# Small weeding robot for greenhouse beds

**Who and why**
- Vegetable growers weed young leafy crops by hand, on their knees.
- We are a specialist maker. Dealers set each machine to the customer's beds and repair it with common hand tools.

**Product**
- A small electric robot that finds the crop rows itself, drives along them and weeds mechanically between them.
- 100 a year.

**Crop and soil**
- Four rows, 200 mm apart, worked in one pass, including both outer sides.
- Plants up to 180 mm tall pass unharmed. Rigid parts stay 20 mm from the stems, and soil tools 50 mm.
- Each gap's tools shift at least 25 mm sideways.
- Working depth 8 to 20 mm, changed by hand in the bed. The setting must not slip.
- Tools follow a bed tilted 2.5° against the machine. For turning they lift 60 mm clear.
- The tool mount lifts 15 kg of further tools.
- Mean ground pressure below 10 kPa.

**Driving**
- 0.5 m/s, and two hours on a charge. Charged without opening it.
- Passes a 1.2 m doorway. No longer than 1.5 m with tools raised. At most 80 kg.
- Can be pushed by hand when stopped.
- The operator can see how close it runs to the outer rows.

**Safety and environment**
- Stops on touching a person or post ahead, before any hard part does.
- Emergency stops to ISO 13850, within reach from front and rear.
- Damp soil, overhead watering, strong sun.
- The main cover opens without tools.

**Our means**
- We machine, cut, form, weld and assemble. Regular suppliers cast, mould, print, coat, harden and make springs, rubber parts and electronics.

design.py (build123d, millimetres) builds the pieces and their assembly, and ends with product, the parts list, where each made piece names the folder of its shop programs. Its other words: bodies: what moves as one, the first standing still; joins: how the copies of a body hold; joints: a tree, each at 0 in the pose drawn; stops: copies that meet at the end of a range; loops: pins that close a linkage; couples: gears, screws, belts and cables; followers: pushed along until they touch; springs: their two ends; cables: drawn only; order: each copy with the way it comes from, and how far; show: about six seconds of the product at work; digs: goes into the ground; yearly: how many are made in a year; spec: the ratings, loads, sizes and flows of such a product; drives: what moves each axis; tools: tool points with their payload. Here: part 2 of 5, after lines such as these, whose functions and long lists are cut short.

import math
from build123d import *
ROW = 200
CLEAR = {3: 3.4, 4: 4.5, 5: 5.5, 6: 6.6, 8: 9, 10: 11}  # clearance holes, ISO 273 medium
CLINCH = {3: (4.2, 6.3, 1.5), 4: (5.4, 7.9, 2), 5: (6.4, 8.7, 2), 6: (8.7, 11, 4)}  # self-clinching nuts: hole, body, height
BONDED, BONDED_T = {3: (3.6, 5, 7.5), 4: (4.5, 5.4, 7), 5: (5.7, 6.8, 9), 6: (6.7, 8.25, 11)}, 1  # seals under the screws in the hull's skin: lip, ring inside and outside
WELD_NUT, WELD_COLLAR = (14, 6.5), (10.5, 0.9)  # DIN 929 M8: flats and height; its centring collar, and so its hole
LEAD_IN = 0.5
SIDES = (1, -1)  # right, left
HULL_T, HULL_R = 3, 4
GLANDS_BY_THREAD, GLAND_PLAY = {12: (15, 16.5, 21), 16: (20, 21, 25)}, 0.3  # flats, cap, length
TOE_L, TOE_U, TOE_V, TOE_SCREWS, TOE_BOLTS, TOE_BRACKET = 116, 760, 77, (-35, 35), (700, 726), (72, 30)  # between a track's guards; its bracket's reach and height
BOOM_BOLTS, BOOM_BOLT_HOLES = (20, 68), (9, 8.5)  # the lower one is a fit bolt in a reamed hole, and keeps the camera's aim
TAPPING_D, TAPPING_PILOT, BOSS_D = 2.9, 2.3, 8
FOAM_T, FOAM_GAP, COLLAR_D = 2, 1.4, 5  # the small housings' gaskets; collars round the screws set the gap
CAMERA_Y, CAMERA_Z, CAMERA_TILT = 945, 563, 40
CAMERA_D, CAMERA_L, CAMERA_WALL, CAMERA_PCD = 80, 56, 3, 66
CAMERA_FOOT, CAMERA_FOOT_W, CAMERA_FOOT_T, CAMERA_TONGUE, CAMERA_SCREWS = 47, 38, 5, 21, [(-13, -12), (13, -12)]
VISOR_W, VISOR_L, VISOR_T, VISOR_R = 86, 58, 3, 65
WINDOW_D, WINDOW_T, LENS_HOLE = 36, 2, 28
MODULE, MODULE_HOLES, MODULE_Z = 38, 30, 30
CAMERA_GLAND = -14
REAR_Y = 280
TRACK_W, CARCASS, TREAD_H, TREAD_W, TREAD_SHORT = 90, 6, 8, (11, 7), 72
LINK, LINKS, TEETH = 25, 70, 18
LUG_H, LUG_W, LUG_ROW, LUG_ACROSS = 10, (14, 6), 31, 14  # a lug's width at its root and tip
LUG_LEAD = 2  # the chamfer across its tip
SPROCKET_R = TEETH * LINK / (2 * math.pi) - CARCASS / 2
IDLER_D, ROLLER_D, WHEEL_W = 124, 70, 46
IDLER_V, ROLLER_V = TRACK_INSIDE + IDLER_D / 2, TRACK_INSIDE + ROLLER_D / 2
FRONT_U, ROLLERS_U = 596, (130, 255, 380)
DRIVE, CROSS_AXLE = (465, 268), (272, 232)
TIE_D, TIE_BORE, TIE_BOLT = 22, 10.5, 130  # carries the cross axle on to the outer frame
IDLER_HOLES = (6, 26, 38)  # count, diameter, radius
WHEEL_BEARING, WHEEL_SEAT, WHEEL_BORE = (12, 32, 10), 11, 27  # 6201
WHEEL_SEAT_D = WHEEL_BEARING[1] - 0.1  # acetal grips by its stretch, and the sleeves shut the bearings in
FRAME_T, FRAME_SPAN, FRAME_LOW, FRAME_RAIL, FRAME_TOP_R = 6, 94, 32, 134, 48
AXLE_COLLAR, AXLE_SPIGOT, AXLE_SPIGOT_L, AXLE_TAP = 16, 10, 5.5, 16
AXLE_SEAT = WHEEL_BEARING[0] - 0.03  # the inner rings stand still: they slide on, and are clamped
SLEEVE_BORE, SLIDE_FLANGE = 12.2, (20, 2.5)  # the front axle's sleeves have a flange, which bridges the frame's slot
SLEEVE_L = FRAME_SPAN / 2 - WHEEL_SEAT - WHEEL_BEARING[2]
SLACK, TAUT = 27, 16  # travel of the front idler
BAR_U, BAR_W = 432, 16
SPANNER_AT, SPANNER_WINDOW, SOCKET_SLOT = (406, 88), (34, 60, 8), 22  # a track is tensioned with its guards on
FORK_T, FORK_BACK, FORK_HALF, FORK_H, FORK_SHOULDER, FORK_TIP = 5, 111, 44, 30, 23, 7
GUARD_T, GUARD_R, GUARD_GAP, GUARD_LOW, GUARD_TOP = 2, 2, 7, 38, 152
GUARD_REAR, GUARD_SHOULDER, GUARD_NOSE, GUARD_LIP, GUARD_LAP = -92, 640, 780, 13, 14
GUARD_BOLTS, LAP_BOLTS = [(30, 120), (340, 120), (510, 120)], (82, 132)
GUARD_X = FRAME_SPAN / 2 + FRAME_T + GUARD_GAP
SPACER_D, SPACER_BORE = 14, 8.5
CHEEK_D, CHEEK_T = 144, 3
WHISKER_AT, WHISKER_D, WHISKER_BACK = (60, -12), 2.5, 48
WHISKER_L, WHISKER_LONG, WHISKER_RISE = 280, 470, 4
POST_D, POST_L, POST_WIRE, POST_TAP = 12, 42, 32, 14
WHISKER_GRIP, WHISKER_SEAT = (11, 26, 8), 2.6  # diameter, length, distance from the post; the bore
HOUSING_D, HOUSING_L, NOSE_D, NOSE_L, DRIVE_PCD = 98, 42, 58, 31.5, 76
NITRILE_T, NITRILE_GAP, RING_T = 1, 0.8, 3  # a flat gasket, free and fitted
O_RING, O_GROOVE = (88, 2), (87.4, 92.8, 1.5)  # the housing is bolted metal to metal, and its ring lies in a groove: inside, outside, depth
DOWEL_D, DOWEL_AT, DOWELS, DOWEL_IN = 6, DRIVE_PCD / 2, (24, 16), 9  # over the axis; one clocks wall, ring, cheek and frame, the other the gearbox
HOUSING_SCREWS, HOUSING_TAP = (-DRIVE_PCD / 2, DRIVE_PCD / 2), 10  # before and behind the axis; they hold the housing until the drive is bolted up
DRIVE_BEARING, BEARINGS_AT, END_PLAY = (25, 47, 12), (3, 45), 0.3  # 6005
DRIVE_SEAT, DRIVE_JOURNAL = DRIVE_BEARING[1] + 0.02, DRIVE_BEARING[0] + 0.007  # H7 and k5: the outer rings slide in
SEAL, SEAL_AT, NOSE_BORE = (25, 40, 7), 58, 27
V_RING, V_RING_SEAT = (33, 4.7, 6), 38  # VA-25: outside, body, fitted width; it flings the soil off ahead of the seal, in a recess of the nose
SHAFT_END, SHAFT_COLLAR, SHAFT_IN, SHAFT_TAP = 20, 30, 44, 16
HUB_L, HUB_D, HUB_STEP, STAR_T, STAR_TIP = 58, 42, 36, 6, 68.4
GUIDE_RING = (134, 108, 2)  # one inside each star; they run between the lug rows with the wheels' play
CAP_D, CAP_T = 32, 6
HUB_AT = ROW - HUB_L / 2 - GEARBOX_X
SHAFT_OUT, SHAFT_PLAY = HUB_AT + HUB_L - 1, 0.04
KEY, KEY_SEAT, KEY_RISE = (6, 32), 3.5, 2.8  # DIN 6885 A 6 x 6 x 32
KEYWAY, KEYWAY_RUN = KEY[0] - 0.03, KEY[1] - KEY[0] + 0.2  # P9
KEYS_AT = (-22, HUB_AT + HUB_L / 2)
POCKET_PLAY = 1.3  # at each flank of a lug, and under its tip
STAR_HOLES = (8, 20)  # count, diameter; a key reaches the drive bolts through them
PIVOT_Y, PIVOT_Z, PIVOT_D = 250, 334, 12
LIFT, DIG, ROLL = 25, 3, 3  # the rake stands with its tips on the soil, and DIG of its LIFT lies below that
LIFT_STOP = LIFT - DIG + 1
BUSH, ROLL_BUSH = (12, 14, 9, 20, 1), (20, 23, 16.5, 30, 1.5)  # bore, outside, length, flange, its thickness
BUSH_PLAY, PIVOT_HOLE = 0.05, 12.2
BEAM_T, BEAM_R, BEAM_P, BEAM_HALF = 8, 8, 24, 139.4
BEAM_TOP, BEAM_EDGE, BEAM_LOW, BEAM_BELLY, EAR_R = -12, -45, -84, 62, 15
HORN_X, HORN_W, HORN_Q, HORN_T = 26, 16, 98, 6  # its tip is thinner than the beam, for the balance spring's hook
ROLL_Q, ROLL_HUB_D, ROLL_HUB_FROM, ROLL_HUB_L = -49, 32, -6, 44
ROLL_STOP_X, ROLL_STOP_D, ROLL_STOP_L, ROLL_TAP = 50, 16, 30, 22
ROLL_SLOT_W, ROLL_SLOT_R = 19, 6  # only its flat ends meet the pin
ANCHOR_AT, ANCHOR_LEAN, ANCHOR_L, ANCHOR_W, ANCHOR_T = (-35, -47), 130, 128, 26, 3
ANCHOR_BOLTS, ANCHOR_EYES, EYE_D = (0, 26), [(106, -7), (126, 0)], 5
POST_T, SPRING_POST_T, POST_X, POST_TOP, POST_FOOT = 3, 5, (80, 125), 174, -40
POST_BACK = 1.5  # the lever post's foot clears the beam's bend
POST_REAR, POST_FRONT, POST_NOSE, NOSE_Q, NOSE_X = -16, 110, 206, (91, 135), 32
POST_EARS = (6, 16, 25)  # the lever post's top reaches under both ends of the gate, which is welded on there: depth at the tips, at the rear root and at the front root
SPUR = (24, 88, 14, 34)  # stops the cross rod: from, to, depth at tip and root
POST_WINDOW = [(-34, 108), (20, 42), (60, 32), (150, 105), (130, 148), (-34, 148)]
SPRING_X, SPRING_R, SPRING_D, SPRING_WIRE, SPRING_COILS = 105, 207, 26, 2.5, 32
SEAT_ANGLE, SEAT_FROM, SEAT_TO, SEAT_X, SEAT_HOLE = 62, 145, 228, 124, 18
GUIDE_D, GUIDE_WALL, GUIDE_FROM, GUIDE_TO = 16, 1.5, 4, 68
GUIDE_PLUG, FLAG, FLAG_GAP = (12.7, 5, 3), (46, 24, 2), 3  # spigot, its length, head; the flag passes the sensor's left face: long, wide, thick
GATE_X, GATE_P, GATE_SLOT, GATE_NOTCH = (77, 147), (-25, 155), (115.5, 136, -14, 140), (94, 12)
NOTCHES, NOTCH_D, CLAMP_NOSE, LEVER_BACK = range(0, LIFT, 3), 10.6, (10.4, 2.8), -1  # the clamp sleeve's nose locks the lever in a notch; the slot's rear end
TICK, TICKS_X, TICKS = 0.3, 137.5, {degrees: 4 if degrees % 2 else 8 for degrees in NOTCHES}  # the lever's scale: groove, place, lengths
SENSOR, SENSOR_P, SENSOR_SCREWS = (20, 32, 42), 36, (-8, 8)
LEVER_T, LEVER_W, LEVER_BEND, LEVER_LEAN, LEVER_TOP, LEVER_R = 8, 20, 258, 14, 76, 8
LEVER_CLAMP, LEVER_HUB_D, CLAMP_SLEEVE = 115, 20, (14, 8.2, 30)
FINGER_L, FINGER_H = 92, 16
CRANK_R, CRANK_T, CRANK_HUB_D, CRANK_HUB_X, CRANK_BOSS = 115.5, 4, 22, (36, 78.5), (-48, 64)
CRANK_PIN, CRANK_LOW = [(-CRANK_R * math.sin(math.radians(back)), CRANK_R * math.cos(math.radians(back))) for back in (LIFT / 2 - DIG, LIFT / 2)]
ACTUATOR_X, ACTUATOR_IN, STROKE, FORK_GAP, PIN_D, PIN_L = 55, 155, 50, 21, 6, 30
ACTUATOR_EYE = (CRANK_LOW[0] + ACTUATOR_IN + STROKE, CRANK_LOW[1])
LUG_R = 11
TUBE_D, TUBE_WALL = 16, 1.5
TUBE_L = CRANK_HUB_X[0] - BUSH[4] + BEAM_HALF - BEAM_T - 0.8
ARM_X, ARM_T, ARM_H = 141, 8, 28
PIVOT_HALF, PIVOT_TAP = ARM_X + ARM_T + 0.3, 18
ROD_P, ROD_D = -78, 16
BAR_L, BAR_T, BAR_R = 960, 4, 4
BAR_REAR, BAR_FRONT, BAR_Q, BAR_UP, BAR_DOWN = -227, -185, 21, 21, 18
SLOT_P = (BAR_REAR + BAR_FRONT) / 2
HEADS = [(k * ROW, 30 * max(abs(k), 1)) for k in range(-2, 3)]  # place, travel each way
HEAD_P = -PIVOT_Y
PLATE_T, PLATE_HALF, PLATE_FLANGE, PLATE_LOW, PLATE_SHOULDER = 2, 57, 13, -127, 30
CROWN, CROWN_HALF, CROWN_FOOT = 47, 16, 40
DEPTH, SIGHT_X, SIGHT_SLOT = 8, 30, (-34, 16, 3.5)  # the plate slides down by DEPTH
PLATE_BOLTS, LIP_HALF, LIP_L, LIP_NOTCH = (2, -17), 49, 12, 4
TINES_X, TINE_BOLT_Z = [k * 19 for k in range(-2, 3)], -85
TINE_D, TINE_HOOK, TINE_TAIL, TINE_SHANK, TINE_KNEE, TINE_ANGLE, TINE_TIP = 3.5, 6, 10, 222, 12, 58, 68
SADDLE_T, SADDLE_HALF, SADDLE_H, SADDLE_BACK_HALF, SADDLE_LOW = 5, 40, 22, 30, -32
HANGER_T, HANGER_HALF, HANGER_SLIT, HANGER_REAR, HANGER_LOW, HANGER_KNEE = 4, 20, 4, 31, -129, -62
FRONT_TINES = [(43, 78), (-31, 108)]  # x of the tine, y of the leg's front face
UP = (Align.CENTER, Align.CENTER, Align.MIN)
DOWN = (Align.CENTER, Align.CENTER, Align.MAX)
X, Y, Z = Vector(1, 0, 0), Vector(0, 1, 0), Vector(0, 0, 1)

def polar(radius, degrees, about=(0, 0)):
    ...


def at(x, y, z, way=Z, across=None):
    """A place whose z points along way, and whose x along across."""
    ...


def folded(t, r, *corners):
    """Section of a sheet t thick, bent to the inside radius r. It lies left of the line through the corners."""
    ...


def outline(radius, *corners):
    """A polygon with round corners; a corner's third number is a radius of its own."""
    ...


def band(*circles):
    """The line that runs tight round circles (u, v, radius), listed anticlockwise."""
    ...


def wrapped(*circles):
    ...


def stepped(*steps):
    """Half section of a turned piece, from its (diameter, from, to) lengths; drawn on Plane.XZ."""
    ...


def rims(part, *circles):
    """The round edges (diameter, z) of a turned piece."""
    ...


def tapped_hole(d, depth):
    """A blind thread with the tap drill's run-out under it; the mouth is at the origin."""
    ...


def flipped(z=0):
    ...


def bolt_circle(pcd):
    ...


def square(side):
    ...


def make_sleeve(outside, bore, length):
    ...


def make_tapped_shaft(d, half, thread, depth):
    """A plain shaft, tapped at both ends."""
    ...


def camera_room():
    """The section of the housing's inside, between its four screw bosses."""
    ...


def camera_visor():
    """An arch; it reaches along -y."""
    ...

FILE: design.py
def make_camera_housing():
    radius, front = CAMERA_D / 2, CAMERA_L - CAMERA_WALL - WINDOW_T
    with BuildPart() as housing:
        with Locations((0, 0, CAMERA_WALL)):
            Cylinder(radius, CAMERA_L - CAMERA_WALL, align=UP)
        with BuildSketch(Plane.YZ):  # foot
            add(outline(0, (-CAMERA_FOOT, -CAMERA_TONGUE), (CAMERA_FOOT_T - CAMERA_FOOT, -CAMERA_TONGUE), (CAMERA_FOOT_T - CAMERA_FOOT, CAMERA_WALL),
                        (-radius / 2, CAMERA_WALL), (-radius / 2, CAMERA_L - 12), (-CAMERA_FOOT, CAMERA_L - 12)))
        extrude(amount=CAMERA_FOOT_W / 2, both=True)
        with Locations(at(0, radius - VISOR_T, CAMERA_WALL + 4, Vector(0, *polar(1, -CAMERA_TILT / 2)), X)):
            add(camera_visor())
        with BuildSketch():
            add(camera_room())
        extrude(amount=front, mode=Mode.SUBTRACT)
        with Locations(*[(x, y, MODULE_Z) for x, y in square(MODULE_HOLES)[::2]]):
            Cylinder(BOSS_D / 2, front - MODULE_Z, align=UP)
            Hole(TAPPING_PILOT / 2, 11)
        with Locations(*[(x, y, CAMERA_WALL - FOAM_GAP) for x, y in bolt_circle(CAMERA_PCD)]):
            Cylinder(COLLAR_D / 2, FOAM_GAP, align=UP)
            Hole(TAPPING_PILOT / 2, 10)
        with Locations((0, 0, CAMERA_L)):
            CounterBoreHole(LENS_HOLE / 2, WINDOW_D / 2 + 0.3, WINDOW_T, CAMERA_L - front)
        with Locations(*[at(x, -CAMERA_FOOT, z, Y) for x, z in CAMERA_SCREWS]):
            Hole(CLEAR[4] / 2, CAMERA_FOOT_T + 1)
    return housing.part


def make_camera_cover():
    with BuildPart() as cover:
        Cylinder(CAMERA_D / 2, CAMERA_WALL, align=UP)
        chamfer(rims(cover, (CAMERA_D, 0)), 1)
        with Locations(*bolt_circle(CAMERA_PCD)):
            Hole(CLEAR[3] / 2)
        with Locations((0, CAMERA_GLAND)):
            Hole((12 + GLAND_PLAY) / 2)
    return cover.part


def make_camera_gasket():
    with BuildPart() as gasket:
        with BuildSketch():
            Circle(CAMERA_D / 2)
            add(camera_room(), mode=Mode.SUBTRACT)
            with Locations(*bolt_circle(CAMERA_PCD)):
                Circle(COLLAR_D / 2 + 0.2, mode=Mode.SUBTRACT)
        extrude(amount=FOAM_T)
    return gasket.part


def make_camera_window():
    with BuildPart() as window:
        Cylinder(WINDOW_D / 2, WINDOW_T, align=UP)
    return window.part


# ---------------------------------------------------------------- track units


def on_track(side, out, u=0, v=0, way=None):
    """A place on a track unit, out from the track's middle. Without way, x and y are u and v."""
    return at(side * (ROW + out), REAR_Y + u, v, way or X)


def track_line(grow):
    """The track's inside, grown."""
    return band((0, IDLER_V, IDLER_D / 2 + grow), (FRONT_U, IDLER_V, IDLER_D / 2 + grow), (*DRIVE, SPROCKET_R + grow))


def track_stations(count):
    """Even steps along the track's cords, from the sprocket's top; x runs along the track and y outward."""
    cords = track_line(CARCASS / 2)
    start = cords.param_at_point((DRIVE[0], DRIVE[1] + SPROCKET_R + CARCASS / 2))
    middle = Face(cords).center()
    for k in range(count):
        spot, along = cords @ ((start + k / count) % 1), cords % ((start + k / count) % 1)
        out = Z.cross(along) * math.copysign(1, Z.cross(along).dot(spot - middle))
        yield at(*spot, Z, out.cross(Z))


def track_lug():
    """Drives and guides; the origin is on the cords."""
    flank = [(LUG_W[1] / 2, -CARCASS / 2 - LUG_H), (LUG_W[0] / 2, -CARCASS / 2), (LUG_W[0] / 2, 0)]
    with BuildPart() as lug:
        with BuildSketch():
            Polygon(*flank, *[(-x, y) for x, y in flank[::-1]], align=None)
        extrude(amount=LUG_ACROSS / 2, both=True)
        chamfer(lug.edges().filter_by(Axis.X).group_by(Axis.Y)[0], LUG_LEAD)
    return lug.part


def make_track():
    with BuildPart() as track:
        with BuildSketch():
            add(Face(track_line(CARCASS)))
            add(Face(track_line(0)), mode=Mode.SUBTRACT)
        extrude(amount=TRACK_W / 2, both=True)
        treads, top = list(track_stations(LINKS)), CARCASS / 2 + TREAD_H
        for places, wide in ((treads[::2], TRACK_W), (treads[1::2], TREAD_SHORT)):
            with BuildSketch():
                with Locations(*places):
                    Polygon((-TREAD_W[0] / 2, 0), (TREAD_W[0] / 2, 0), (TREAD_W[1] / 2, top), (-TREAD_W[1] / 2, top), align=None)
            extrude(amount=wide / 2, both=True)
        with Locations(*[place * Pos(0, 0, k * LUG_ROW) for place in treads for k in SIDES]):
            add(track_lug())
    return track.part


WHISKER_SPOTS = {1: WHISKER_AT, -1: (WHISKER_AT[1], -WHISKER_AT[0])}  # the left cheek is turned a quarter


def track_frame(inner):
    """A side of a track unit. Both sides reach up to the cross axle; the inner one takes the drive's dowel."""
    (u, v), nose = DRIVE, FRONT_U + TAUT + 20
    brace = [(CROSS_AXLE[0] - 22, CROSS_AXLE[1] + 16, 22), (CROSS_AXLE[0] - 70, FRAME_RAIL, 30)]
    window = [(CROSS_AXLE[0] - 22, FRAME_RAIL + 6), (u + 22, FRAME_RAIL + 6), (u + 12, v - 62), (CROSS_AXLE[0] + 12, CROSS_AXLE[1] - 26)]
    with BuildPart() as frame:
        with BuildSketch():
            add(outline(20, (-24, FRAME_LOW), (nose, FRAME_LOW), (nose, IDLER_V + 24), (u + 62, FRAME_RAIL + 8, 30),
                        (u + FRAME_TOP_R - 1, v, 0), (u, v, 0), (u - FRAME_TOP_R + 2, v + 8, 0), *brace, (10, FRAME_RAIL), (-24, IDLER_V + 24)))
            with Locations(DRIVE):
                Circle(FRAME_TOP_R + 2)
                Circle(NOSE_D / 2 + 0.15, mode=Mode.SUBTRACT)
                with Locations(*bolt_circle(DRIVE_PCD)):
                    Circle(CLEAR[8] / 2, mode=Mode.SUBTRACT)
            add(outline(10, *window), mode=Mode.SUBTRACT)
            with Locations(SPANNER_AT):
                RectangleRounded(*SPANNER_WINDOW, mode=Mode.SUBTRACT)
            for a, b in ((45, 190), (210, 330), (BAR_U + 20, FRONT_U - 50)):  # soil falls out here
                with Locations(((a + b) / 2, IDLER_V + 12)):
                    SlotOverall(b - a, 36, mode=Mode.SUBTRACT)
            with Locations((0, IDLER_V), *[(k, ROLLER_V) for k in ROLLERS_U]):
                Circle(AXLE_SPIGOT / 2 + 0.1, mode=Mode.SUBTRACT)
            with Locations((FRONT_U + (TAUT - SLACK) / 2, IDLER_V)):
                SlotOverall(SLACK + TAUT + AXLE_SPIGOT + 0.2, AXLE_SPIGOT + 0.2, mode=Mode.SUBTRACT)
            with Locations((BAR_U, IDLER_V)):
                Circle(CLEAR[6] / 2, mode=Mode.SUBTRACT)
            with Locations(*GUARD_BOLTS):
                Circle(CLINCH[6][0] / 2, mode=Mode.SUBTRACT)
            with Locations(CROSS_AXLE):
                Circle(CLEAR[10] / 2, mode=Mode.SUBTRACT)
            if inner:
                with Locations((u, v + DOWEL_AT)):
                    Circle(DOWEL_D / 2 + 0.1, mode=Mode.SUBTRACT)
            else:  # room for the head of the left whisker post's screw
                with Locations(Vector(DRIVE) + WHISKER_SPOTS[-1]):
                    Circle(POST_D / 2 + 1, mode=Mode.SUBTRACT)
        extrude(amount=FRAME_T)
    return frame.part


def make_inner_frame():
    return track_frame(inner=True)


def make_outer_frame():
    return track_frame(inner=False)


def make_frame_tie():
    return make_sleeve(TIE_D, TIE_BORE, FRAME_SPAN)


def track_guard(hand):
    """Keeps leaves out of the track. hand 1 is a track's right guard, -1 its left one, whose end laps inside."""
    rear, side = GUARD_REAR + (GUARD_T if hand < 0 else 0), GUARD_X + GUARD_T
    with BuildPart() as guard:
        with BuildSketch(Plane.XY.offset(GUARD_LOW + 6)):
            add(folded(GUARD_T, GUARD_R, (-GUARD_LAP, rear), (side, rear), (side, GUARD_SHOULDER)))
        extrude(amount=GUARD_TOP - GUARD_LOW - 6)
        with BuildSketch(Plane.YZ.offset(GUARD_X)):  # nose
            add(outline(0, (GUARD_SHOULDER, GUARD_LOW + 6), (GUARD_NOSE, GUARD_LOW + 6), (GUARD_NOSE, GUARD_LOW + 20, 8), (GUARD_SHOULDER, GUARD_TOP)))
        extrude(amount=GUARD_T)
        with BuildSketch(Plane.XZ.offset(-GUARD_REAR - 8)):  # lip
            add(folded(GUARD_T, GUARD_R, (GUARD_X, GUARD_LOW + 6), (GUARD_X, GUARD_LOW), (GUARD_X + GUARD_LIP, GUARD_LOW)))
        extrude(amount=GUARD_REAR + 8 - GUARD_NOSE)
        with BuildSketch(Plane.YZ.offset(GUARD_X)):  # for the tension screw and the front axle's bolt
            with Locations(SPANNER_AT):
                RectangleRounded(*SPANNER_WINDOW)
            with Locations((FRONT_U + (TAUT - SLACK) / 2, IDLER_V)):
                SlotCenterToCenter(SLACK + TAUT, SOCKET_SLOT)
        extrude(amount=GUARD_T, mode=Mode.SUBTRACT)
        with Locations(*[at(side, u, v, X) for u, v in GUARD_BOLTS], *[at(side, u, TOE_V, X) for u in TOE_BOLTS]):
            Hole(CLEAR[6] / 2, GUARD_T + 1)
        with Locations(*[at(0, rear, v, Y) for v in LAP_BOLTS]):
            Hole(CLEAR[6] / 2, GUARD_T + 1)
        if hand < 0:
            mirror(about=Plane.YZ, mode=Mode.REPLACE)
    return guard.part


def make_right_guard():
    return track_guard(1)


def make_left_guard():
    return track_guard(-1)


def make_guard_spacer():
    return make_sleeve(SPACER_D, CLEAR[6], GUARD_GAP)


def make_toe_bracket():
    """Joins the noses of a track's guards, and carries its low bumper."""
    reach, high = TOE_BRACKET
    with BuildPart() as bracket:
        with BuildSketch(Plane.XY.offset(TOE_V)):
            add(folded(HULL_T, HULL_R, (GUARD_X, TOE_U - reach), (GUARD_X, TOE_U), (-GUARD_X, TOE_U), (-GUARD_X, TOE_U - reach)))
        extrude(amount=high / 2, both=True)
        with Locations(*[at(0, u, TOE_V, X) for u in TOE_BOLTS]):
            Hole(CLINCH[6][0] / 2)
        with Locations(*[at(x, TOE_U, TOE_V, Y) for x in TOE_SCREWS]):
            Hole(CLEAR[6] / 2, HULL_T + 1)
    return bracket.part


def drive_disc(outside, thickness, spots, hole):
    """A disc on the drive's bolts and dowel, with further holes at spots."""
    with BuildPart() as disc:
        with BuildSketch():
            Circle(outside / 2)
            Circle(NOSE_D / 2 + 0.15, mode=Mode.SUBTRACT)
            with Locations(*bolt_circle(DRIVE_PCD)):
                Circle(CLEAR[8] / 2, mode=Mode.SUBTRACT)
            with Locations((0, DOWEL_AT)):
                Circle(DOWEL_D / 2 + 0.2, mode=Mode.SUBTRACT)
            with Locations(*spots):
                Circle(hole / 2, mode=Mode.SUBTRACT)
        extrude(amount=thickness)
    return disc.part


def make_cheek():
    return drive_disc(CHEEK_D, CHEEK_T, [WHISKER_AT], CLEAR[6])


def make_spacer_ring():
    """The heads of the housing's screws lie in it."""
    return drive_disc(HOUSING_D + 4, RING_T, [(u, 0) for u in HOUSING_SCREWS], CLEAR[8])


def turned_housing():
    """The bearing housing as it comes off the lathe."""
    end, seat, wiped = HOUSING_L + NOSE_L, BEARINGS_AT[1] + DRIVE_BEARING[2] + END_PLAY, HUB_AT - V_RING[2]
    with BuildPart() as housing:
        with BuildSketch(Plane.XZ):
            add(stepped((HOUSING_D, 0, HOUSING_L), (NOSE_D, HOUSING_L, end)))
            add(stepped((DRIVE_SEAT, 0, seat), (SEAL[1], seat, SEAL_AT + SEAL[2]), (NOSE_BORE, SEAL_AT + SEAL[2], wiped), (V_RING_SEAT, wiped, end)), mode=Mode.SUBTRACT)
        revolve(axis=Axis.Z)
        chamfer(rims(housing, (DRIVE_SEAT, 0), (SEAL[1], seat), (V_RING_SEAT, end), (NOSE_D, end), (HOUSING_D, 0), (HOUSING_D, HOUSING_L)), LEAD_IN)
    return housing.part


def make_bearing_housing():
    with BuildPart() as housing:
        add(turned_housing())
        with BuildSketch(Plane.XY.offset(HOUSING_L)):
            Circle(O_GROOVE[1] / 2)
            Circle(O_GROOVE[0] / 2, mode=Mode.SUBTRACT)
        extrude(amount=-O_GROOVE[2], mode=Mode.SUBTRACT)
        with Locations(*bolt_circle(DRIVE_PCD)):
            Hole(CLEAR[8] / 2)
        with Locations((DOWEL_AT, 0)):
            Hole(DOWEL_D / 2)
        with Locations(*[(0, y, HOUSING_L) for y in HOUSING_SCREWS]):
            add(tapped_hole(4, HOUSING_TAP), mode=Mode.SUBTRACT)
    return housing.part


def make_drive_shaft():
    bore, collar = DRIVE_JOURNAL, (BEARINGS_AT[0] + DRIVE_BEARING[2], BEARINGS_AT[1])
    end = SHAFT_END - SHAFT_PLAY
    with BuildPart() as shaft:
        with BuildSketch(Plane.XZ):
            add(stepped((end, -SHAFT_IN, 1), (bore, 1, collar[0]), (SHAFT_COLLAR, *collar), (bore, collar[1], HUB_AT), (end, HUB_AT, SHAFT_OUT)))
        revolve(axis=Axis.Z)
        chamfer(rims(shaft, (end, -SHAFT_IN), (bore, 1), (bore, HUB_AT), (end, SHAFT_OUT)), 1)
        with BuildSketch(Plane.YZ.offset(SHAFT_END / 2 - KEY_SEAT)):
            with Locations(*[(0, z) for z in KEYS_AT]):
                SlotCenterToCenter(KEYWAY_RUN, KEYWAY, rotation=90)
        extrude(amount=KEY_SEAT, mode=Mode.SUBTRACT)
        with Locations((0, 0, SHAFT_OUT)):
            add(tapped_hole(8, SHAFT_TAP), mode=Mode.SUBTRACT)
    return shaft.part


def keyed_bore():
    with BuildSketch() as bore:
        Circle(SHAFT_END / 2)
        Rectangle(SHAFT_END / 2 + KEY_RISE, KEY[0], align=(Align.MIN, Align.CENTER))
    return bore.sketch


def make_sprocket_hub():
    with BuildPart() as hub:
        with BuildSketch(Plane.XZ):
            add(stepped((HUB_STEP, 0, STAR_T), (HUB_D, STAR_T, HUB_L - STAR_T), (HUB_STEP, HUB_L - STAR_T, HUB_L)))
        revolve(axis=Axis.Z)
        with BuildSketch():
            add(keyed_bore())
        extrude(amount=HUB_L, mode=Mode.SUBTRACT)
        chamfer(rims(hub, (HUB_STEP, 0), (HUB_STEP, HUB_L)), LEAD_IN)
    return hub.part


def make_shaft_cap():
    """Holds the sprocket against the shaft's shoulder."""
    return make_sleeve(CAP_D, CLEAR[8], CAP_T)


def make_sprocket_star():
    """Its tips carry the track, and a lug lies flank to flank in each pocket."""
    slope = (LUG_W[0] - LUG_W[1]) / 2 / LUG_H
    flank = [(SPROCKET_R - deep, LUG_W[0] / 2 + POCKET_PLAY - slope * deep) for deep in (LUG_H + POCKET_PLAY, -1)]
    with BuildPart() as star:
        with BuildSketch():
            Circle(STAR_TIP)
            with PolarLocations(0, TEETH):
                add(outline(0, (flank[0][0], -flank[0][1], 2), (flank[1][0], -flank[1][1]), flank[1], (*flank[0], 2)), mode=Mode.SUBTRACT)
            with PolarLocations(DRIVE_PCD / 2, STAR_HOLES[0]):
                Circle(STAR_HOLES[1] / 2, mode=Mode.SUBTRACT)
            Circle(HUB_STEP / 2 + 0.1, mode=Mode.SUBTRACT)
        extrude(amount=STAR_T)
    return star.part


def make_guide_ring():
    """Keeps the track on the stars."""
    return make_sleeve(*GUIDE_RING)


def track_wheel(d):
    """An idler or a road roller."""
    half = WHEEL_W / 2
    with BuildPart() as wheel:
        Cylinder(d / 2, WHEEL_W)
        chamfer(wheel.edges().filter_by(GeomType.CIRCLE), 3)
        with Locations(at(0, 0, half), at(0, 0, -half, -Z)):
            CounterBoreHole(WHEEL_BORE / 2, WHEEL_SEAT_D / 2, half - WHEEL_SEAT)
        chamfer(rims(wheel, (WHEEL_SEAT_D, half), (WHEEL_SEAT_D, -half)), LEAD_IN)
        if d == IDLER_D:
            with PolarLocations(IDLER_HOLES[2], IDLER_HOLES[0]):
                Hole(IDLER_HOLES[1] / 2)
    return wheel.part


def make_idler():
    return track_wheel(IDLER_D)


def make_roller():
    return track_wheel(ROLLER_D)


def make_axle_sleeve():
    return make_sleeve(AXLE_COLLAR, SLEEVE_BORE, SLEEVE_L)


def make_slide_sleeve():
    flange, thick = SLIDE_FLANGE
    with BuildPart() as sleeve:
        with BuildSketch(Plane.XZ):
            add(stepped((AXLE_COLLAR, 0, SLEEVE_L - thick), (flange, SLEEVE_L - thick, SLEEVE_L)))
        revolve(axis=Axis.Z)
        Hole(SLEEVE_BORE / 2)
    return sleeve.part


def make_wheel_axle():
    half, seat = FRAME_SPAN / 2 - 0.2, AXLE_SEAT
    end = FRAME_SPAN / 2 + AXLE_SPIGOT_L
    with BuildPart() as axle:
        with BuildSketch(Plane.XZ):
            add(stepped((AXLE_SPIGOT, -end, -half), (seat, -half, -WHEEL_SEAT), (AXLE_COLLAR, -WHEEL_SEAT, WHEEL_SEAT), (seat, WHEEL_SEAT, half), (AXLE_SPIGOT, half, end)))
        revolve(axis=Axis.Z)
        chamfer(rims(axle, (AXLE_SPIGOT, end), (AXLE_SPIGOT, -end), (seat, half), (seat, -half)), 0.3)
        with Locations(Pos(0, 0, end), flipped(-end)):
            add(tapped_hole(6, AXLE_TAP), mode=Mode.SUBTRACT)
    return axle.part


def make_tension_bar():
    with BuildPart() as bar:
        Box(BAR_W, BAR_W, FRAME_SPAN)
        with Locations(Pos(0, 0, FRAME_SPAN / 2), flipped(-FRAME_SPAN / 2)):
            add(tapped_hole(6, AXLE_TAP), mode=Mode.SUBTRACT)
        with Locations(at(0, 0, 0, X)):
            Hole(8.2 / 2)  # the tension screw turns here
    return bar.part


def make_tension_fork():
    """Pushes the front axle by its sleeves; the origin is on that axle."""
    half = [(FORK_HALF - FORK_SHOULDER, -FORK_BACK), (FORK_HALF, FORK_SHOULDER - FORK_BACK), (FORK_HALF, FORK_TIP)]
    with BuildPart() as fork:
        with BuildSketch():
            add(folded(FORK_T, FORK_T, *[(-x, y) for x, y in half[::-1]], *half))
        extrude(amount=FORK_H / 2, both=True)
        with BuildSketch(Plane.YZ):
            with Locations((10, 0)):
                SlotCenterToCenter(20, AXLE_COLLAR + 0.1)
        extrude(amount=FORK_HALF, both=True, mode=Mode.SUBTRACT)
        with Locations(at(0, -FORK_BACK, 0, Y)):
            Hole(WELD_COLLAR[0] / 2, FORK_T + 1)
    return fork.part


def make_whisker_post():
    with BuildPart() as post:
        Cylinder(POST_D / 2, POST_L, align=UP)
        chamfer(post.edges().filter_by(GeomType.CIRCLE), LEAD_IN)
        with Locations(flipped()):
            add(tapped_hole(6, POST_TAP), mode=Mode.SUBTRACT)
        with Locations((0, 0, POST_L)):
            add(tapped_hole(5, POST_TAP), mode=Mode.SUBTRACT)
        with Locations(at(0, 0, POST_WIRE, X)):
            Hole(WHISKER_D / 2 + 0.05)
    return post.part


def make_rod(d, length):
    with BuildPart() as rod:
        Cylinder(d / 2, length, align=UP)
    return rod.part


def make_short_whisker():
    return make_rod(WHISKER_D, WHISKER_L)


def make_long_whisker():
    return make_rod(WHISKER_D, WHISKER_LONG)


def make_whisker_grip():
    d, length, _ = WHISKER_GRIP
    with BuildPart() as grip:
        Cylinder(d / 2, length, align=DOWN)
        chamfer(grip.edges().filter_by(GeomType.CIRCLE), 1)
        Hole(WHISKER_SEAT / 2)
    return grip.part


# ---------------------------------------------------------------- hitch and lift

HITCH = Pos(0, PIVOT_Y, PIVOT_Z)
SEAT = at(0, *polar(SPRING_R, 180 - SEAT_ANGLE), Vector(0, *polar(1, 90 - SEAT_ANGLE)), X)  # on the seat's face; z leads away from the spring


def on_pivot(x, p=0, q=0, way=X):
    """A place in the hitch; as it stands, x and y are p and q."""
    return HITCH * at(x, p, q, way)


def make_hitch_beam():
    """Its ears hold the pivot shaft, and its horn the balance spring."""
    front, play = BEAM_P + BEAM_T, ROLL_STOP_X * math.sin(math.radians(ROLL))
    with BuildPart() as beam:
        with BuildSketch(Plane.XY.offset(BEAM_EDGE)):
            add(folded(BEAM_T, BEAM_R, (BEAM_HALF, 0), (BEAM_HALF, front), (-BEAM_HALF, front), (-BEAM_HALF, 0)))
        extrude(amount=BEAM_TOP - BEAM_EDGE)
        with BuildSketch(Plane.YZ.offset(BEAM_HALF - BEAM_T), Plane.YZ.offset(-BEAM_HALF)):  # ears
            add(outline(EAR_R - 1, (0, BEAM_EDGE, 0), (EAR_R, BEAM_TOP, 0), (EAR_R, EAR_R), (-EAR_R, EAR_R), (-EAR_R, -EAR_R, 20)))
        extrude(amount=BEAM_T)
        with BuildSketch(Plane.XZ.offset(-front)):  # belly and horn
            add(outline(10, (-BEAM_HALF + 20, BEAM_EDGE, 0), (-BEAM_BELLY, BEAM_LOW), (BEAM_BELLY, BEAM_LOW), (BEAM_HALF - 20, BEAM_EDGE, 0)))
            add(wrapped((HORN_X - 4, BEAM_TOP - HORN_W, HORN_W - 2), (HORN_X, HORN_Q, HORN_W / 2)))
        extrude(amount=BEAM_T)
        with BuildSketch(Plane.XZ.offset(-front)):
            with Locations((0, ROLL_Q)):
                Circle(ROLL_HUB_D / 2 + 0.1)
            with Locations((ROLL_STOP_X, ROLL_Q)):
                RectangleRounded(ROLL_SLOT_W, ROLL_STOP_D + 2 * play + 0.1, ROLL_SLOT_R)
            with Locations((HORN_X, HORN_Q)):
                Circle(EYE_D / 2)
        extrude(amount=BEAM_T, mode=Mode.SUBTRACT)
        with BuildSketch(Plane.XZ.offset(-front)):  # the horn's tip is milled
            with Locations((HORN_X, HORN_Q)):
                Circle(HORN_W)
        extrude(amount=BEAM_T - HORN_T, mode=Mode.SUBTRACT)
        with Locations(at(0, 0, 0, X)):
            Hole(PIVOT_HOLE / 2)
    return beam.part


def make_hub(outside, bore, length):
    """A tube with a lead-in at both ends of its bore."""
    with BuildPart() as hub:
        Cylinder(outside / 2, length, align=UP)
        Hole(bore / 2)
        chamfer(rims(hub, (bore, 0), (bore, length)), LEAD_IN)
    return hub.part


def make_roll_hub():
    return make_hub(ROLL_HUB_D, ROLL_BUSH[1], ROLL_HUB_L)


def post_foot(back=0):
    """The corners with which a post sits on the beam, or by back behind its web."""
    return [(POST_REAR, POST_FOOT, 12), (BEAM_P - back, POST_FOOT, 0), (BEAM_P - back, BEAM_TOP, 0)]


def make_spring_post():
    """The left post. Its rear flange seats the float spring, its front one takes the actuator's pull, and its spur ends the rake's rise."""
    t, stop = SPRING_POST_T, 180 - LIFT_STOP
    inside, bend = POST_X[0] + t, 2 * t
    near, far, tip, depth = SPUR
    spur = [polar(ROD_D / 2 + up, stop - 90, polar(r, stop)) for r, up in ((2 * near, depth), (far, tip), (far, 0), (near, 0))]
    root = [SEAT * Pos(0, SPRING_R - r, bend + 4) for r in (SEAT_FROM, SEAT_TO)]
    (p0, q0), (p1, q1) = [(k.position.Y, k.position.Z) for k in root]
    with BuildPart() as post:
        with BuildSketch(Plane.YZ.offset(POST_X[0])):
            add(outline(8, *post_foot(), (BEAM_P + 30, BEAM_TOP), (POST_NOSE - bend - 2, NOSE_Q[0], 0), (POST_NOSE - bend - 2, NOSE_Q[1], 0),
                        (GATE_P[1] - 8, POST_TOP), (GATE_P[0] - 10, POST_TOP, 10), (p1, q1, 0), (p0, q0, 0), *((*corner, 4) for corner in spur), (POST_REAR, 0, 4)))
            add(outline(8, *POST_WINDOW), mode=Mode.SUBTRACT)
            with Locations(ACTUATOR_EYE):
                Circle(PIN_D, mode=Mode.SUBTRACT)  # the actuator's pin goes in here
            Circle(PIVOT_HOLE / 2 + 0.1, mode=Mode.SUBTRACT)
        extrude(amount=t)
        with BuildSketch(SEAT * at(0, SPRING_R - SEAT_FROM, 0, -Y, X)):  # spring seat
            add(folded(t, t, (POST_X[0], bend + 4), (POST_X[0], 0), (SEAT_X, 0)))
        extrude(amount=SEAT_TO - SEAT_FROM)
        with BuildSketch(Plane.XY.offset(NOSE_Q[0])):  # front flange
            add(folded(t, t, (inside, POST_NOSE - bend - 2), (inside, POST_NOSE), (NOSE_X, POST_NOSE)))
        extrude(amount=NOSE_Q[1] - NOSE_Q[0])
        with Locations(SEAT * Pos(SPRING_X, 0, 0)):
            Hole(SEAT_HOLE / 2, t + 1)
    return post.part


def make_lever_post():
    """The right post, with the notched arc slot in which the depth lever is locked. Its two ears carry the gate."""
    (rear, front), (tip, rear_root, front_root) = GATE_P, (POST_TOP - depth for depth in POST_EARS)
    with BuildPart() as post:
        with BuildSketch():
            add(outline(6, *post_foot(POST_BACK), (POST_FRONT, BEAM_TOP), (POST_FRONT, front_root), (front, tip, 3), (front, POST_TOP, 0),
                        (rear, POST_TOP, 0), (rear, tip, 3), (POST_REAR, rear_root)))
            SlotArc(CenterArc((0, 0), LEVER_CLAMP, 90 - LIFT, LIFT - LEVER_BACK), CLAMP_SLEEVE[1], mode=Mode.SUBTRACT)
            with Locations(*[polar(LEVER_CLAMP, 90 - degrees) for degrees in NOTCHES]):
                Circle(NOTCH_D / 2, mode=Mode.SUBTRACT)
            Circle(PIVOT_HOLE / 2 + 0.1, mode=Mode.SUBTRACT)
        extrude(amount=POST_T)
    return post.part


def tick_place(degrees):
    """Where the lever's front edge passes the gate's top."""
    return (POST_TOP + POST_T) * math.tan(math.radians(degrees)) + LEVER_W / 2 / math.cos(math.radians(degrees))


def make_gate(ticks=TICKS):
    (left, right, rear, front), (notch_x, notch_p) = GATE_SLOT, GATE_NOTCH
    with BuildPart() as gate:
        with BuildSketch():
            add(outline(4, (GATE_X[0], GATE_P[0]), (GATE_X[1], GATE_P[0]), (GATE_X[1], GATE_P[1]), (GATE_X[0], GATE_P[1])))
            add(outline(2, (notch_x, rear), (right, rear), (right, front), (left, front), (left, notch_p), (notch_x, notch_p)), mode=Mode.SUBTRACT)
            with Locations(*[(SPRING_X, SENSOR_P + p) for p in SENSOR_SCREWS]):
                Circle(CLEAR[4] / 2, mode=Mode.SUBTRACT)
        extrude(amount=POST_T)
        for degrees, length in ticks.items():
            with Locations((TICKS_X + length / 2, tick_place(degrees), POST_T)):
                Box(length, TICK, TICK, align=DOWN, mode=Mode.SUBTRACT)
    return gate.part


def make_actuator_lug():
    """The origin is on its pin."""
    foot = POST_NOSE - SPRING_POST_T - ACTUATOR_EYE[0]
    with BuildPart() as lug:
        with BuildSketch():
            add(outline(LUG_R - 1, (-LUG_R, -LUG_R), (foot, -LUG_R - 3, 0), (foot, LUG_R + 3, 0), (-LUG_R, LUG_R)))
            Circle(PIN_D / 2 + 0.1, mode=Mode.SUBTRACT)
        extrude(amount=CRANK_T)
    return lug.part


def finger():
    """Reaches back under the rake's cross rod."""
    top = -ROD_D / 2
    return outline(4, (0, top, 0), (-FINGER_L, top), (-FINGER_L, top - FINGER_H), (0, top - FINGER_H - 8, 12), (12, top, 0))

def make_crank_cheek():
    with BuildPart() as cheek:
        with BuildSketch():
            add(wrapped((0, 0, CRANK_HUB_D / 2 + 6), (*CRANK_PIN, LUG_R), (*CRANK_BOSS, 14)))
            add(finger())
            Circle(CRANK_HUB_D / 2 + 0.1, mode=Mode.SUBTRACT)
            with Locations(CRANK_PIN):
                Circle(PIN_D / 2 + 0.1, mode=Mode.SUBTRACT)
            with Locations((CRANK_BOSS[0] / 2, CRANK_BOSS[1])):
                Circle(12, mode=Mode.SUBTRACT)
        extrude(amount=CRANK_T)
    return cheek.part


def make_crank_hub():
    return make_hub(CRANK_HUB_D, BUSH[1], CRANK_HUB_X[1] - CRANK_HUB_X[0])


LEVER_HUB_X = POST_X[0] + SPRING_POST_T + 0.6
LEVER_TIP = polar(LEVER_TOP, 90 + LEVER_LEAN, (LEVER_T, LEVER_BEND))


def make_depth_lever():
    """x = 0 is its left face. Upright, it lets the rake down to its full depth."""
    with BuildPart() as lever:
        with BuildSketch(Plane.XZ):
            add(folded(LEVER_T, LEVER_R, (LEVER_T, 0), (LEVER_T, LEVER_BEND), LEVER_TIP))
        extrude(amount=LEVER_W / 2, both=True)
        with BuildSketch(Plane.YZ):
            add(wrapped((0, 0, LEVER_HUB_D / 2 + LEVER_T), (0, LEVER_CLAMP, LEVER_W / 2 + 2.5)))
            add(finger(), rotation=DIG)
        extrude(amount=LEVER_T)
        with Locations(at(0, 0, 0, X)):
            Hole(LEVER_HUB_D / 2 + 0.1)
        with Locations(at(0, 0, LEVER_CLAMP, X)):
            Hole(8 / 2)  # tapped M8; the clamp's bolt is locked in it as a stud
    return lever.part


def make_lever_hub():
    return make_hub(LEVER_HUB_D, PIVOT_D + 0.1, POST_X[1] - 0.2 - LEVER_HUB_X)


def make_clamp_sleeve():
    """Welded on the wing nut; z = 0 is its shoulder, which lies on the post."""
    (outside, bore, length), (nose, reach) = CLAMP_SLEEVE, CLAMP_NOSE
    with BuildPart() as sleeve:
        with BuildSketch(Plane.XZ):
            add(stepped((nose, -reach, 0), (outside, 0, length)))
        revolve(axis=Axis.Z)
        chamfer(rims(sleeve, (nose, -reach)), 0.3)
        Hole(bore / 2)
    return sleeve.part


def make_pivot_tube():
    return make_sleeve(TUBE_D, TUBE_D - 2 * TUBE_WALL, TUBE_L)


def make_pivot_shaft():
    return make_tapped_shaft(PIVOT_D - BUSH_PLAY, PIVOT_HALF, 6, PIVOT_TAP)


def make_spring_anchor():
    with BuildPart() as anchor:
        with BuildSketch():
            add(wrapped((0, 0, ANCHOR_W / 2), (ANCHOR_L - 24, 0, ANCHOR_W / 2 + 0.5), (ANCHOR_L - 2, 0, 8)))
            with Locations(*[(k, 0) for k in ANCHOR_BOLTS]):
                Circle(CLEAR[6] / 2, mode=Mode.SUBTRACT)
            with Locations(*ANCHOR_EYES):
                Circle(EYE_D / 2, mode=Mode.SUBTRACT)
        extrude(amount=ANCHOR_T)
    return anchor.part


# ---------------------------------------------------------------- rake


def make_toolbar():
    """The origin is on top of the web, over the slots."""
    rear, front = BAR_REAR - SLOT_P, BAR_FRONT - SLOT_P - BAR_T
    with BuildPart() as bar:
        with BuildSketch(Plane.YZ):
            add(folded(BAR_T, BAR_R, (front, BAR_UP), (front, 0), (rear, 0), (rear, -BAR_DOWN)))
        extrude(amount=BAR_L / 2, both=True)
        with BuildSketch():
            for x, travel in HEADS:
                with Locations((x, 0)):
                    SlotOverall(2 * travel + 8.2, CLEAR[8])
            with Locations((SPRING_X, -0.2)):
                Circle(GUIDE_D / 2 + 0.3)
        extrude(amount=-BAR_T, mode=Mode.SUBTRACT)
    return bar.part


def make_rake_arm():
    half, seat = ARM_H / 2, BAR_Q - BAR_T
    heel, toe = BAR_REAR + BAR_T + BAR_R + 1, BAR_FRONT - BAR_T - BAR_R
    with BuildPart() as arm:
        with BuildSketch():
            add(outline(half - 1, (half + 4, -half), (half + 4, half), (toe + 8, half, 0), (toe, seat, 0), (heel, seat, 0), (heel, 0, 4), (toe + 10, -half, 30)))
            Circle(BUSH[1] / 2, mode=Mode.SUBTRACT)  # reamed for the bush
            with Locations((ROD_P, 0)):
                Circle(ROD_D / 2 + 0.1, mode=Mode.SUBTRACT)
        extrude(amount=ARM_T)
    return arm.part


def make_cross_rod():
    with BuildPart() as rod:
        Cylinder(ROD_D / 2, 2 * (ARM_X + ARM_T))
    return rod.part


def make_spring_guide():
    """An arc about the lift pivot."""
    with BuildPart() as guide:
        with BuildSketch(at(0, *polar(SPRING_R, 180 - GUIDE_FROM), Vector(0, *polar(1, 90 - GUIDE_FROM)), X)):
            Circle(GUIDE_D / 2)
            Circle(GUIDE_D / 2 - GUIDE_WALL, mode=Mode.SUBTRACT)
        revolve(axis=Axis((0, 0, 0), -X), revolution_arc=GUIDE_TO - GUIDE_FROM)
    return guide.part


def make_guide_plug():
    """Welded into the guide's tip, and tapped M6."""
    spigot, length, head = GUIDE_PLUG
    with BuildPart() as plug:
        with BuildSketch(Plane.XZ):
            add(stepped((spigot, -length, 0), (GUIDE_D, 0, head)))
        revolve(axis=Axis.Z)
        chamfer(rims(plug, (spigot, -length), (GUIDE_D, head)), LEAD_IN)
        Hole(6 / 2)
    return plug.part


def make_lift_flag():
    """The lift sensor's target; the origin is on its screw."""
    long, wide, t = FLAG
    blade = -SENSOR[0] / 2 - FLAG_GAP - t
    with BuildPart() as flag:
        with BuildSketch(Plane.XZ):
            add(folded(t, t, (blade, long), (blade, 0), (GUIDE_D / 2, 0)))
        extrude(amount=wide / 2, both=True)
        fillet(flag.edges().filter_by(Axis.X).group_by(Axis.Z)[-1], 4)
        Hole(CLEAR[6] / 2)
    return flag.part


def make_head_plate():
    low = PLATE_LOW + 4 * PLATE_T
    with BuildPart() as plate:
        with BuildSketch(Plane.XY.offset(low)):  # face and side flanges
            add(folded(PLATE_T, PLATE_T, (PLATE_HALF, -PLATE_FLANGE), (PLATE_HALF, 0), (-PLATE_HALF, 0), (-PLATE_HALF, -PLATE_FLANGE)))
        extrude(amount=PLATE_SHOULDER - low)
        with BuildSketch(Plane.XZ):  # crown
            add(outline(10, (-CROWN_FOOT, PLATE_SHOULDER, 0), (CROWN_FOOT, PLATE_SHOULDER, 0), (CROWN_HALF, CROWN), (-CROWN_HALF, CROWN)))
        extrude(amount=PLATE_T)
        with BuildSketch(Plane.YZ):  # lip, whose notches keep the tines in line
            add(folded(PLATE_T, PLATE_T, (-PLATE_T, low), (-PLATE_T, PLATE_LOW), (LIP_L - PLATE_T, PLATE_LOW)))
        extrude(amount=LIP_HALF, both=True)
        with BuildSketch(Plane.XZ.offset(-LIP_L)):
            with Locations(*[(x, PLATE_LOW) for x in TINES_X]):
                SlotOverall(4 * PLATE_T + 2 * LIP_NOTCH - 2, LIP_NOTCH, rotation=90)
        extrude(amount=LIP_L + PLATE_T, mode=Mode.SUBTRACT)
        with BuildSketch(Plane.XZ):
            with Locations((0, (sum(PLATE_BOLTS) + DEPTH) / 2)):
                SlotOverall(PLATE_BOLTS[0] - PLATE_BOLTS[1] + DEPTH + 8.2, CLEAR[8], rotation=90)
            with Locations(*[(k * SIGHT_X, sum(SIGHT_SLOT[:2]) / 2) for k in SIDES]):
                SlotCenterToCenter(SIGHT_SLOT[1] - SIGHT_SLOT[0], SIGHT_SLOT[2], rotation=90)
            with Locations(*[(x + TINE_HOOK, TINE_BOLT_Z) for x in TINES_X]):
                Circle(CLEAR[6] / 2)
        extrude(amount=PLATE_T, mode=Mode.SUBTRACT)
    return plate.part


HEAD_SLOT = SLOT_P - HEAD_P


def make_saddle():
    """Stands on the toolbar's web, squared by the upstand, and carries the head plate."""
    top, rear, front = SADDLE_H + SADDLE_T, 3 * SADDLE_T, BAR_FRONT - BAR_T - HEAD_P - 0.2
    with BuildPart() as saddle:
        with BuildSketch(Plane.XZ.offset(-front)):
            add(folded(SADDLE_T, SADDLE_T, (SADDLE_HALF, 0), (SADDLE_HALF, top), (-SADDLE_HALF, top), (-SADDLE_HALF, 0)))
        extrude(amount=front - rear)
        chamfer(saddle.edges().filter_by(Axis.X).group_by(Axis.Z)[0].group_by(Axis.Y)[-1], BAR_R)
        with BuildSketch(Plane.YZ):
            add(folded(SADDLE_T, SADDLE_T, (rear, top), (0, top), (0, SADDLE_LOW)))
        extrude(amount=SADDLE_BACK_HALF, both=True)
        with Locations(*[at(0, 0, z, Y) for z in PLATE_BOLTS]):
            Hole(WELD_COLLAR[0] / 2, SADDLE_T + 1)
        with Locations((0, HEAD_SLOT, top)):
            Hole(CLEAR[8] / 2, SADDLE_T + 1)
    return saddle.part


def make_saddle_spacer():
    """Lets the bolt clamp the toolbar without crushing the saddle."""
    return make_sleeve(SPACER_D, SPACER_BORE, SADDLE_H)


def make_tine_hanger():
    """Hangs under the toolbar; its two legs hold the leading tines, bolted in slots with the same travel as the head plate's."""
    split = FRONT_TINES[0][1] - 4 * HANGER_T
    with BuildPart() as hanger:
        with BuildSketch(Plane.XY.offset(-BAR_T)):
            add(outline(0, (-HANGER_HALF, HANGER_REAR, 4), (HANGER_HALF, HANGER_REAR, 4), (HANGER_HALF, split), (-HANGER_HALF, split)))
            with Locations((0, HEAD_SLOT)):
                Circle(CLEAR[8] / 2, mode=Mode.SUBTRACT)
        extrude(amount=-HANGER_T)
        for side, (x, y) in zip(SIDES, FRONT_TINES):
            near, far, toe = side * HANGER_SLIT / 2, side * HANGER_HALF, x + TINE_HOOK / 2 + side * 14
            with BuildSketch(Plane.YZ.offset(near)):
                add(folded(HANGER_T, HANGER_T, (y, HANGER_KNEE), (y, -BAR_T), (split, -BAR_T)))
            extrude(amount=far - near)
            with BuildSketch(Plane.XZ.offset(-y)):
                add(outline(4, (near, HANGER_KNEE, 0), (near, TINE_BOLT_Z - 10, 10), (toe - side * 28, HANGER_LOW), (toe, HANGER_LOW), (toe, HANGER_KNEE - 8), (far, HANGER_KNEE - 8), (far, HANGER_KNEE, 0)))
                with Locations((x + TINE_HOOK, TINE_BOLT_Z - DEPTH / 2)):
                    SlotOverall(DEPTH + 6.2, CLEAR[6], rotation=90, mode=Mode.SUBTRACT)
            extrude(amount=HANGER_T)
    return hanger.part


def make_tine():
    """The origin is on its bolt. The tip trails."""
    with BuildPart() as tine:
        with BuildLine() as path:
            tail = Line((TINE_HOOK, 0, -TINE_TAIL), (TINE_HOOK, 0, 0))
            hook = ThreePointArc(tail @ 1, (0, 0, TINE_HOOK), (-TINE_HOOK, 0, 0))
            shank = Line(hook @ 1, hook @ 1 - Z * TINE_SHANK)
            back, down = polar(TINE_KNEE, TINE_ANGLE)
            knee = TangentArc(shank @ 1, shank @ 1 + Vector(0, back - TINE_KNEE, -down), tangent=-Z)
            Line(knee @ 1, knee @ 1 + (knee % 1) * TINE_TIP)
        with BuildSketch(Plane(tail @ 0, z_dir=Z)):
            Circle(TINE_D / 2)
        sweep(path=path.wire())
    return tine.part


# ---------------------------------------------------------------- standard parts

FLATS = {4: 7, 5: 8, 6: 10, 8: 13, 10: 16, 12: 18, 16: 22, 20: 24}
FLANGED = {6: (10, 6.6, 14.2, 1.1), 8: (13, 8.1, 18, 1.2), 10: (15, 9.2, 22.3, 1.5)}  # DIN 6921 and 6923: flats, height, flange, its edge
HEX_HEAD, LOCK_NUT = {6: 4, 8: 5.3, 10: 6.4}, {4: (3.2, 5), 5: (4.7, 6.2), 8: (6.8, 9.2)}
BUTTON_HEAD = {3: (5.7, 1.65, 2), 4: (7.6, 2.2, 2.5), 5: (9.5, 2.75, 3), 6: (10.5, 3.3, 4)}  # ISO 7380: diameter, height, socket
THUMB_HEAD = (20, 4, 36)  # DIN 653 M5: diameter, height, grooves
WASHER_M8, LARGE_WASHER = (16, 8.4, 1.6), {6: (18, 6.4, 1.6), 10: (30, 10.5, 2.5)}  # ISO 7089 and 7093
FIT_SHANK = 29.5  # DIN 609 M8 x 45
INNER_RING = {WHEEL_BEARING: 18.4, DRIVE_BEARING: 32}


def make_hexagon(flats, high):
    with BuildPart() as hexagon:
        with BuildSketch():
            RegularPolygon(flats / 2, 6, major_radius=False)
        extrude(amount=high)
        Cone(0.475 * flats + 1.732 * high, 0.475 * flats, high, align=UP, mode=Mode.INTERSECT)
    return hexagon.part


def make_flanged(d, length=0):
    """A flange bolt, or without a length a flange nut."""
    flats, high, flange, edge = FLANGED[d]
    with BuildPart() as part:
        add(make_hexagon(flats, high if length else d))
        Cylinder(flange / 2, edge, align=UP)
        with Locations((0, 0, edge)):
            Cone(flange / 2, flats / 2 - 0.1, edge, align=UP)
        if length:
            Cylinder(d / 2, length, align=DOWN)
        else:
            Hole(d / 2)
    return part.part


def make_hex_bolt(d, length):
    with BuildPart() as bolt:
        add(make_hexagon(FLATS[d], HEX_HEAD[d]))
        Cylinder(d / 2, length, align=DOWN)
    return bolt.part


def make_fit_bolt():
    with BuildPart() as bolt:
        add(make_hex_bolt(8, 45))
        Cylinder(BOOM_BOLT_HOLES[0] / 2, FIT_SHANK, align=DOWN)
        chamfer(rims(bolt, (BOOM_BOLT_HOLES[0], -FIT_SHANK)), 0.4)
    return bolt.part


def make_cap_screw():
    """ISO 4762 M8 x 70."""
    with BuildPart() as screw:
        with BuildSketch(Plane.XZ):
            add(stepped((8, -70, 0), (13, 0, 8)))
        revolve(axis=Axis.Z)
        chamfer(rims(screw, (8, -70), (13, 8)), 0.6)
        with BuildSketch(Plane.XY.offset(8)):
            RegularPolygon(6 / 2, 6, major_radius=False)
        extrude(amount=-4.4, mode=Mode.SUBTRACT)
    return screw.part


def make_wing_nut():
    """DIN 315 M8."""
    with BuildPart() as nut:
        with BuildSketch(Plane.XZ):
            for k in SIDES:
                add(wrapped((k * 5, 5, 3.6), (k * 13.5, 14, 6)))
        extrude(amount=1.4, both=True)
        Cone(8, 6.5, 10, align=UP)
        Hole(8 / 2)
    return nut.part


def make_dowel(length):
    with BuildPart() as dowel:
        Cylinder(DOWEL_D / 2, length, align=UP)
        chamfer(dowel.edges().filter_by(GeomType.CIRCLE), 0.6)
    return dowel.part


def make_o_ring():
    with BuildPart() as ring:
        Torus(sum(O_RING) / 2, O_RING[1] / 2)
    return ring.part


def make_nut(d, high, collar=0):
    with BuildPart() as nut:
        add(make_hexagon(FLATS[d], high))
        if collar:
            Cylinder(0.46 * FLATS[d], collar, align=UP)
        Hole(d / 2)
    return nut.part


def make_weld_nut():
    with BuildPart() as nut:
        add(make_hexagon(*WELD_NUT))
        Cylinder(WELD_COLLAR[0] / 2 - 0.05, WELD_COLLAR[1], align=DOWN)
        Hole(8 / 2)
    return nut.part


def make_clinch_nut(d):
    shank, body, high = CLINCH[d]
    with BuildPart() as nut:
        Cylinder(body / 2, high, align=UP)
        Cylinder(shank / 2, 0.9, align=DOWN)
        Hole(d / 2)
    return nut.part


def make_seal_ring(d):
    return make_sleeve(BONDED[d][2], BONDED[d][1], BONDED_T)


def make_seal_lip(d):
    """The rubber in a bonded seal's steel ring."""
    bore, web, proud = BONDED[d][0] / 2, BONDED[d][1] / 2, 0.15
    near, far = bore + (web - bore) / 4, (bore + web) / 2
    with BuildPart() as lip:
        with BuildSketch(Plane.XZ):
            Polygon((bore, 0.3), (near, -proud), (far, -proud), (web, 0), (web, BONDED_T), (far, BONDED_T + proud), (near, BONDED_T + proud), (bore, BONDED_T - 0.3), align=None)
        revolve(axis=Axis.Z)
    return lip.part


def make_button_screw(d, length):
    head, high, socket = BUTTON_HEAD[d]
    with BuildPart() as screw:
        with BuildSketch(Plane.XZ):
            with BuildLine():
                Polyline((0.65 * socket, high), (0, high), (0, -length), (d / 2, -length), (d / 2, 0), (head / 2, 0), (head / 2, 0.15 * high))
                RadiusArc((head / 2, 0.15 * high), (0.65 * socket, high), -0.6 * head)
            make_face()
        revolve(axis=Axis.Z)
        with BuildSketch(Plane.XY.offset(high)):
            RegularPolygon(socket / 2, 6, major_radius=False)
        extrude(amount=-0.6 * high, mode=Mode.SUBTRACT)
    return screw.part


def make_tapping_screw():
    with BuildPart() as screw:
        Cylinder(5.5 / 2, 2.4, align=UP)
        fillet(screw.edges().group_by(Axis.Z)[-1], 1)
        with Locations((0, 0, 2.4)):
            Box(3, 0.7, 2.4, mode=Mode.SUBTRACT)
            Box(0.7, 3, 2.4, mode=Mode.SUBTRACT)
        Cylinder(TAPPING_D / 2, 9.5, align=DOWN)
    return screw.part


def make_shoulder_screw():
    with BuildPart() as screw:
        with BuildSketch(Plane.XZ):
            add(stepped((5, -PIN_L - 9.5, -PIN_L), (PIN_D, -PIN_L, 0), (10, 0, 4.5)))
        revolve(axis=Axis.Z)
        with BuildSketch(Plane.XY.offset(4.5)):
            RegularPolygon(1.5, 6, major_radius=False)
        extrude(amount=-2.5, mode=Mode.SUBTRACT)
    return screw.part


def make_inner_ring(bearing):
    return make_sleeve(INNER_RING[bearing], bearing[0], bearing[2])


def make_outer_ring(bearing):
    return make_sleeve(bearing[1], INNER_RING[bearing] + 0.2, bearing[2])


def make_bush(bore, outside, length, flange, thick):
    with BuildPart() as bush:
        Cylinder(flange / 2, thick, align=UP)
        Cylinder(outside / 2, length - thick, align=DOWN)
        Hole(bore / 2)
    return bush.part


def make_shaft_seal():
    bore, outside, wide = SEAL
    with BuildPart() as seal:
        Cylinder(outside / 2, wide, align=UP)
        Hole(bore / 2)
        with BuildSketch():  # the groove of the garter spring
            Circle(outside / 2 - 2)
            Circle(bore / 2 + 2, mode=Mode.SUBTRACT)
        extrude(amount=wide - 3, mode=Mode.SUBTRACT)
    return seal.part
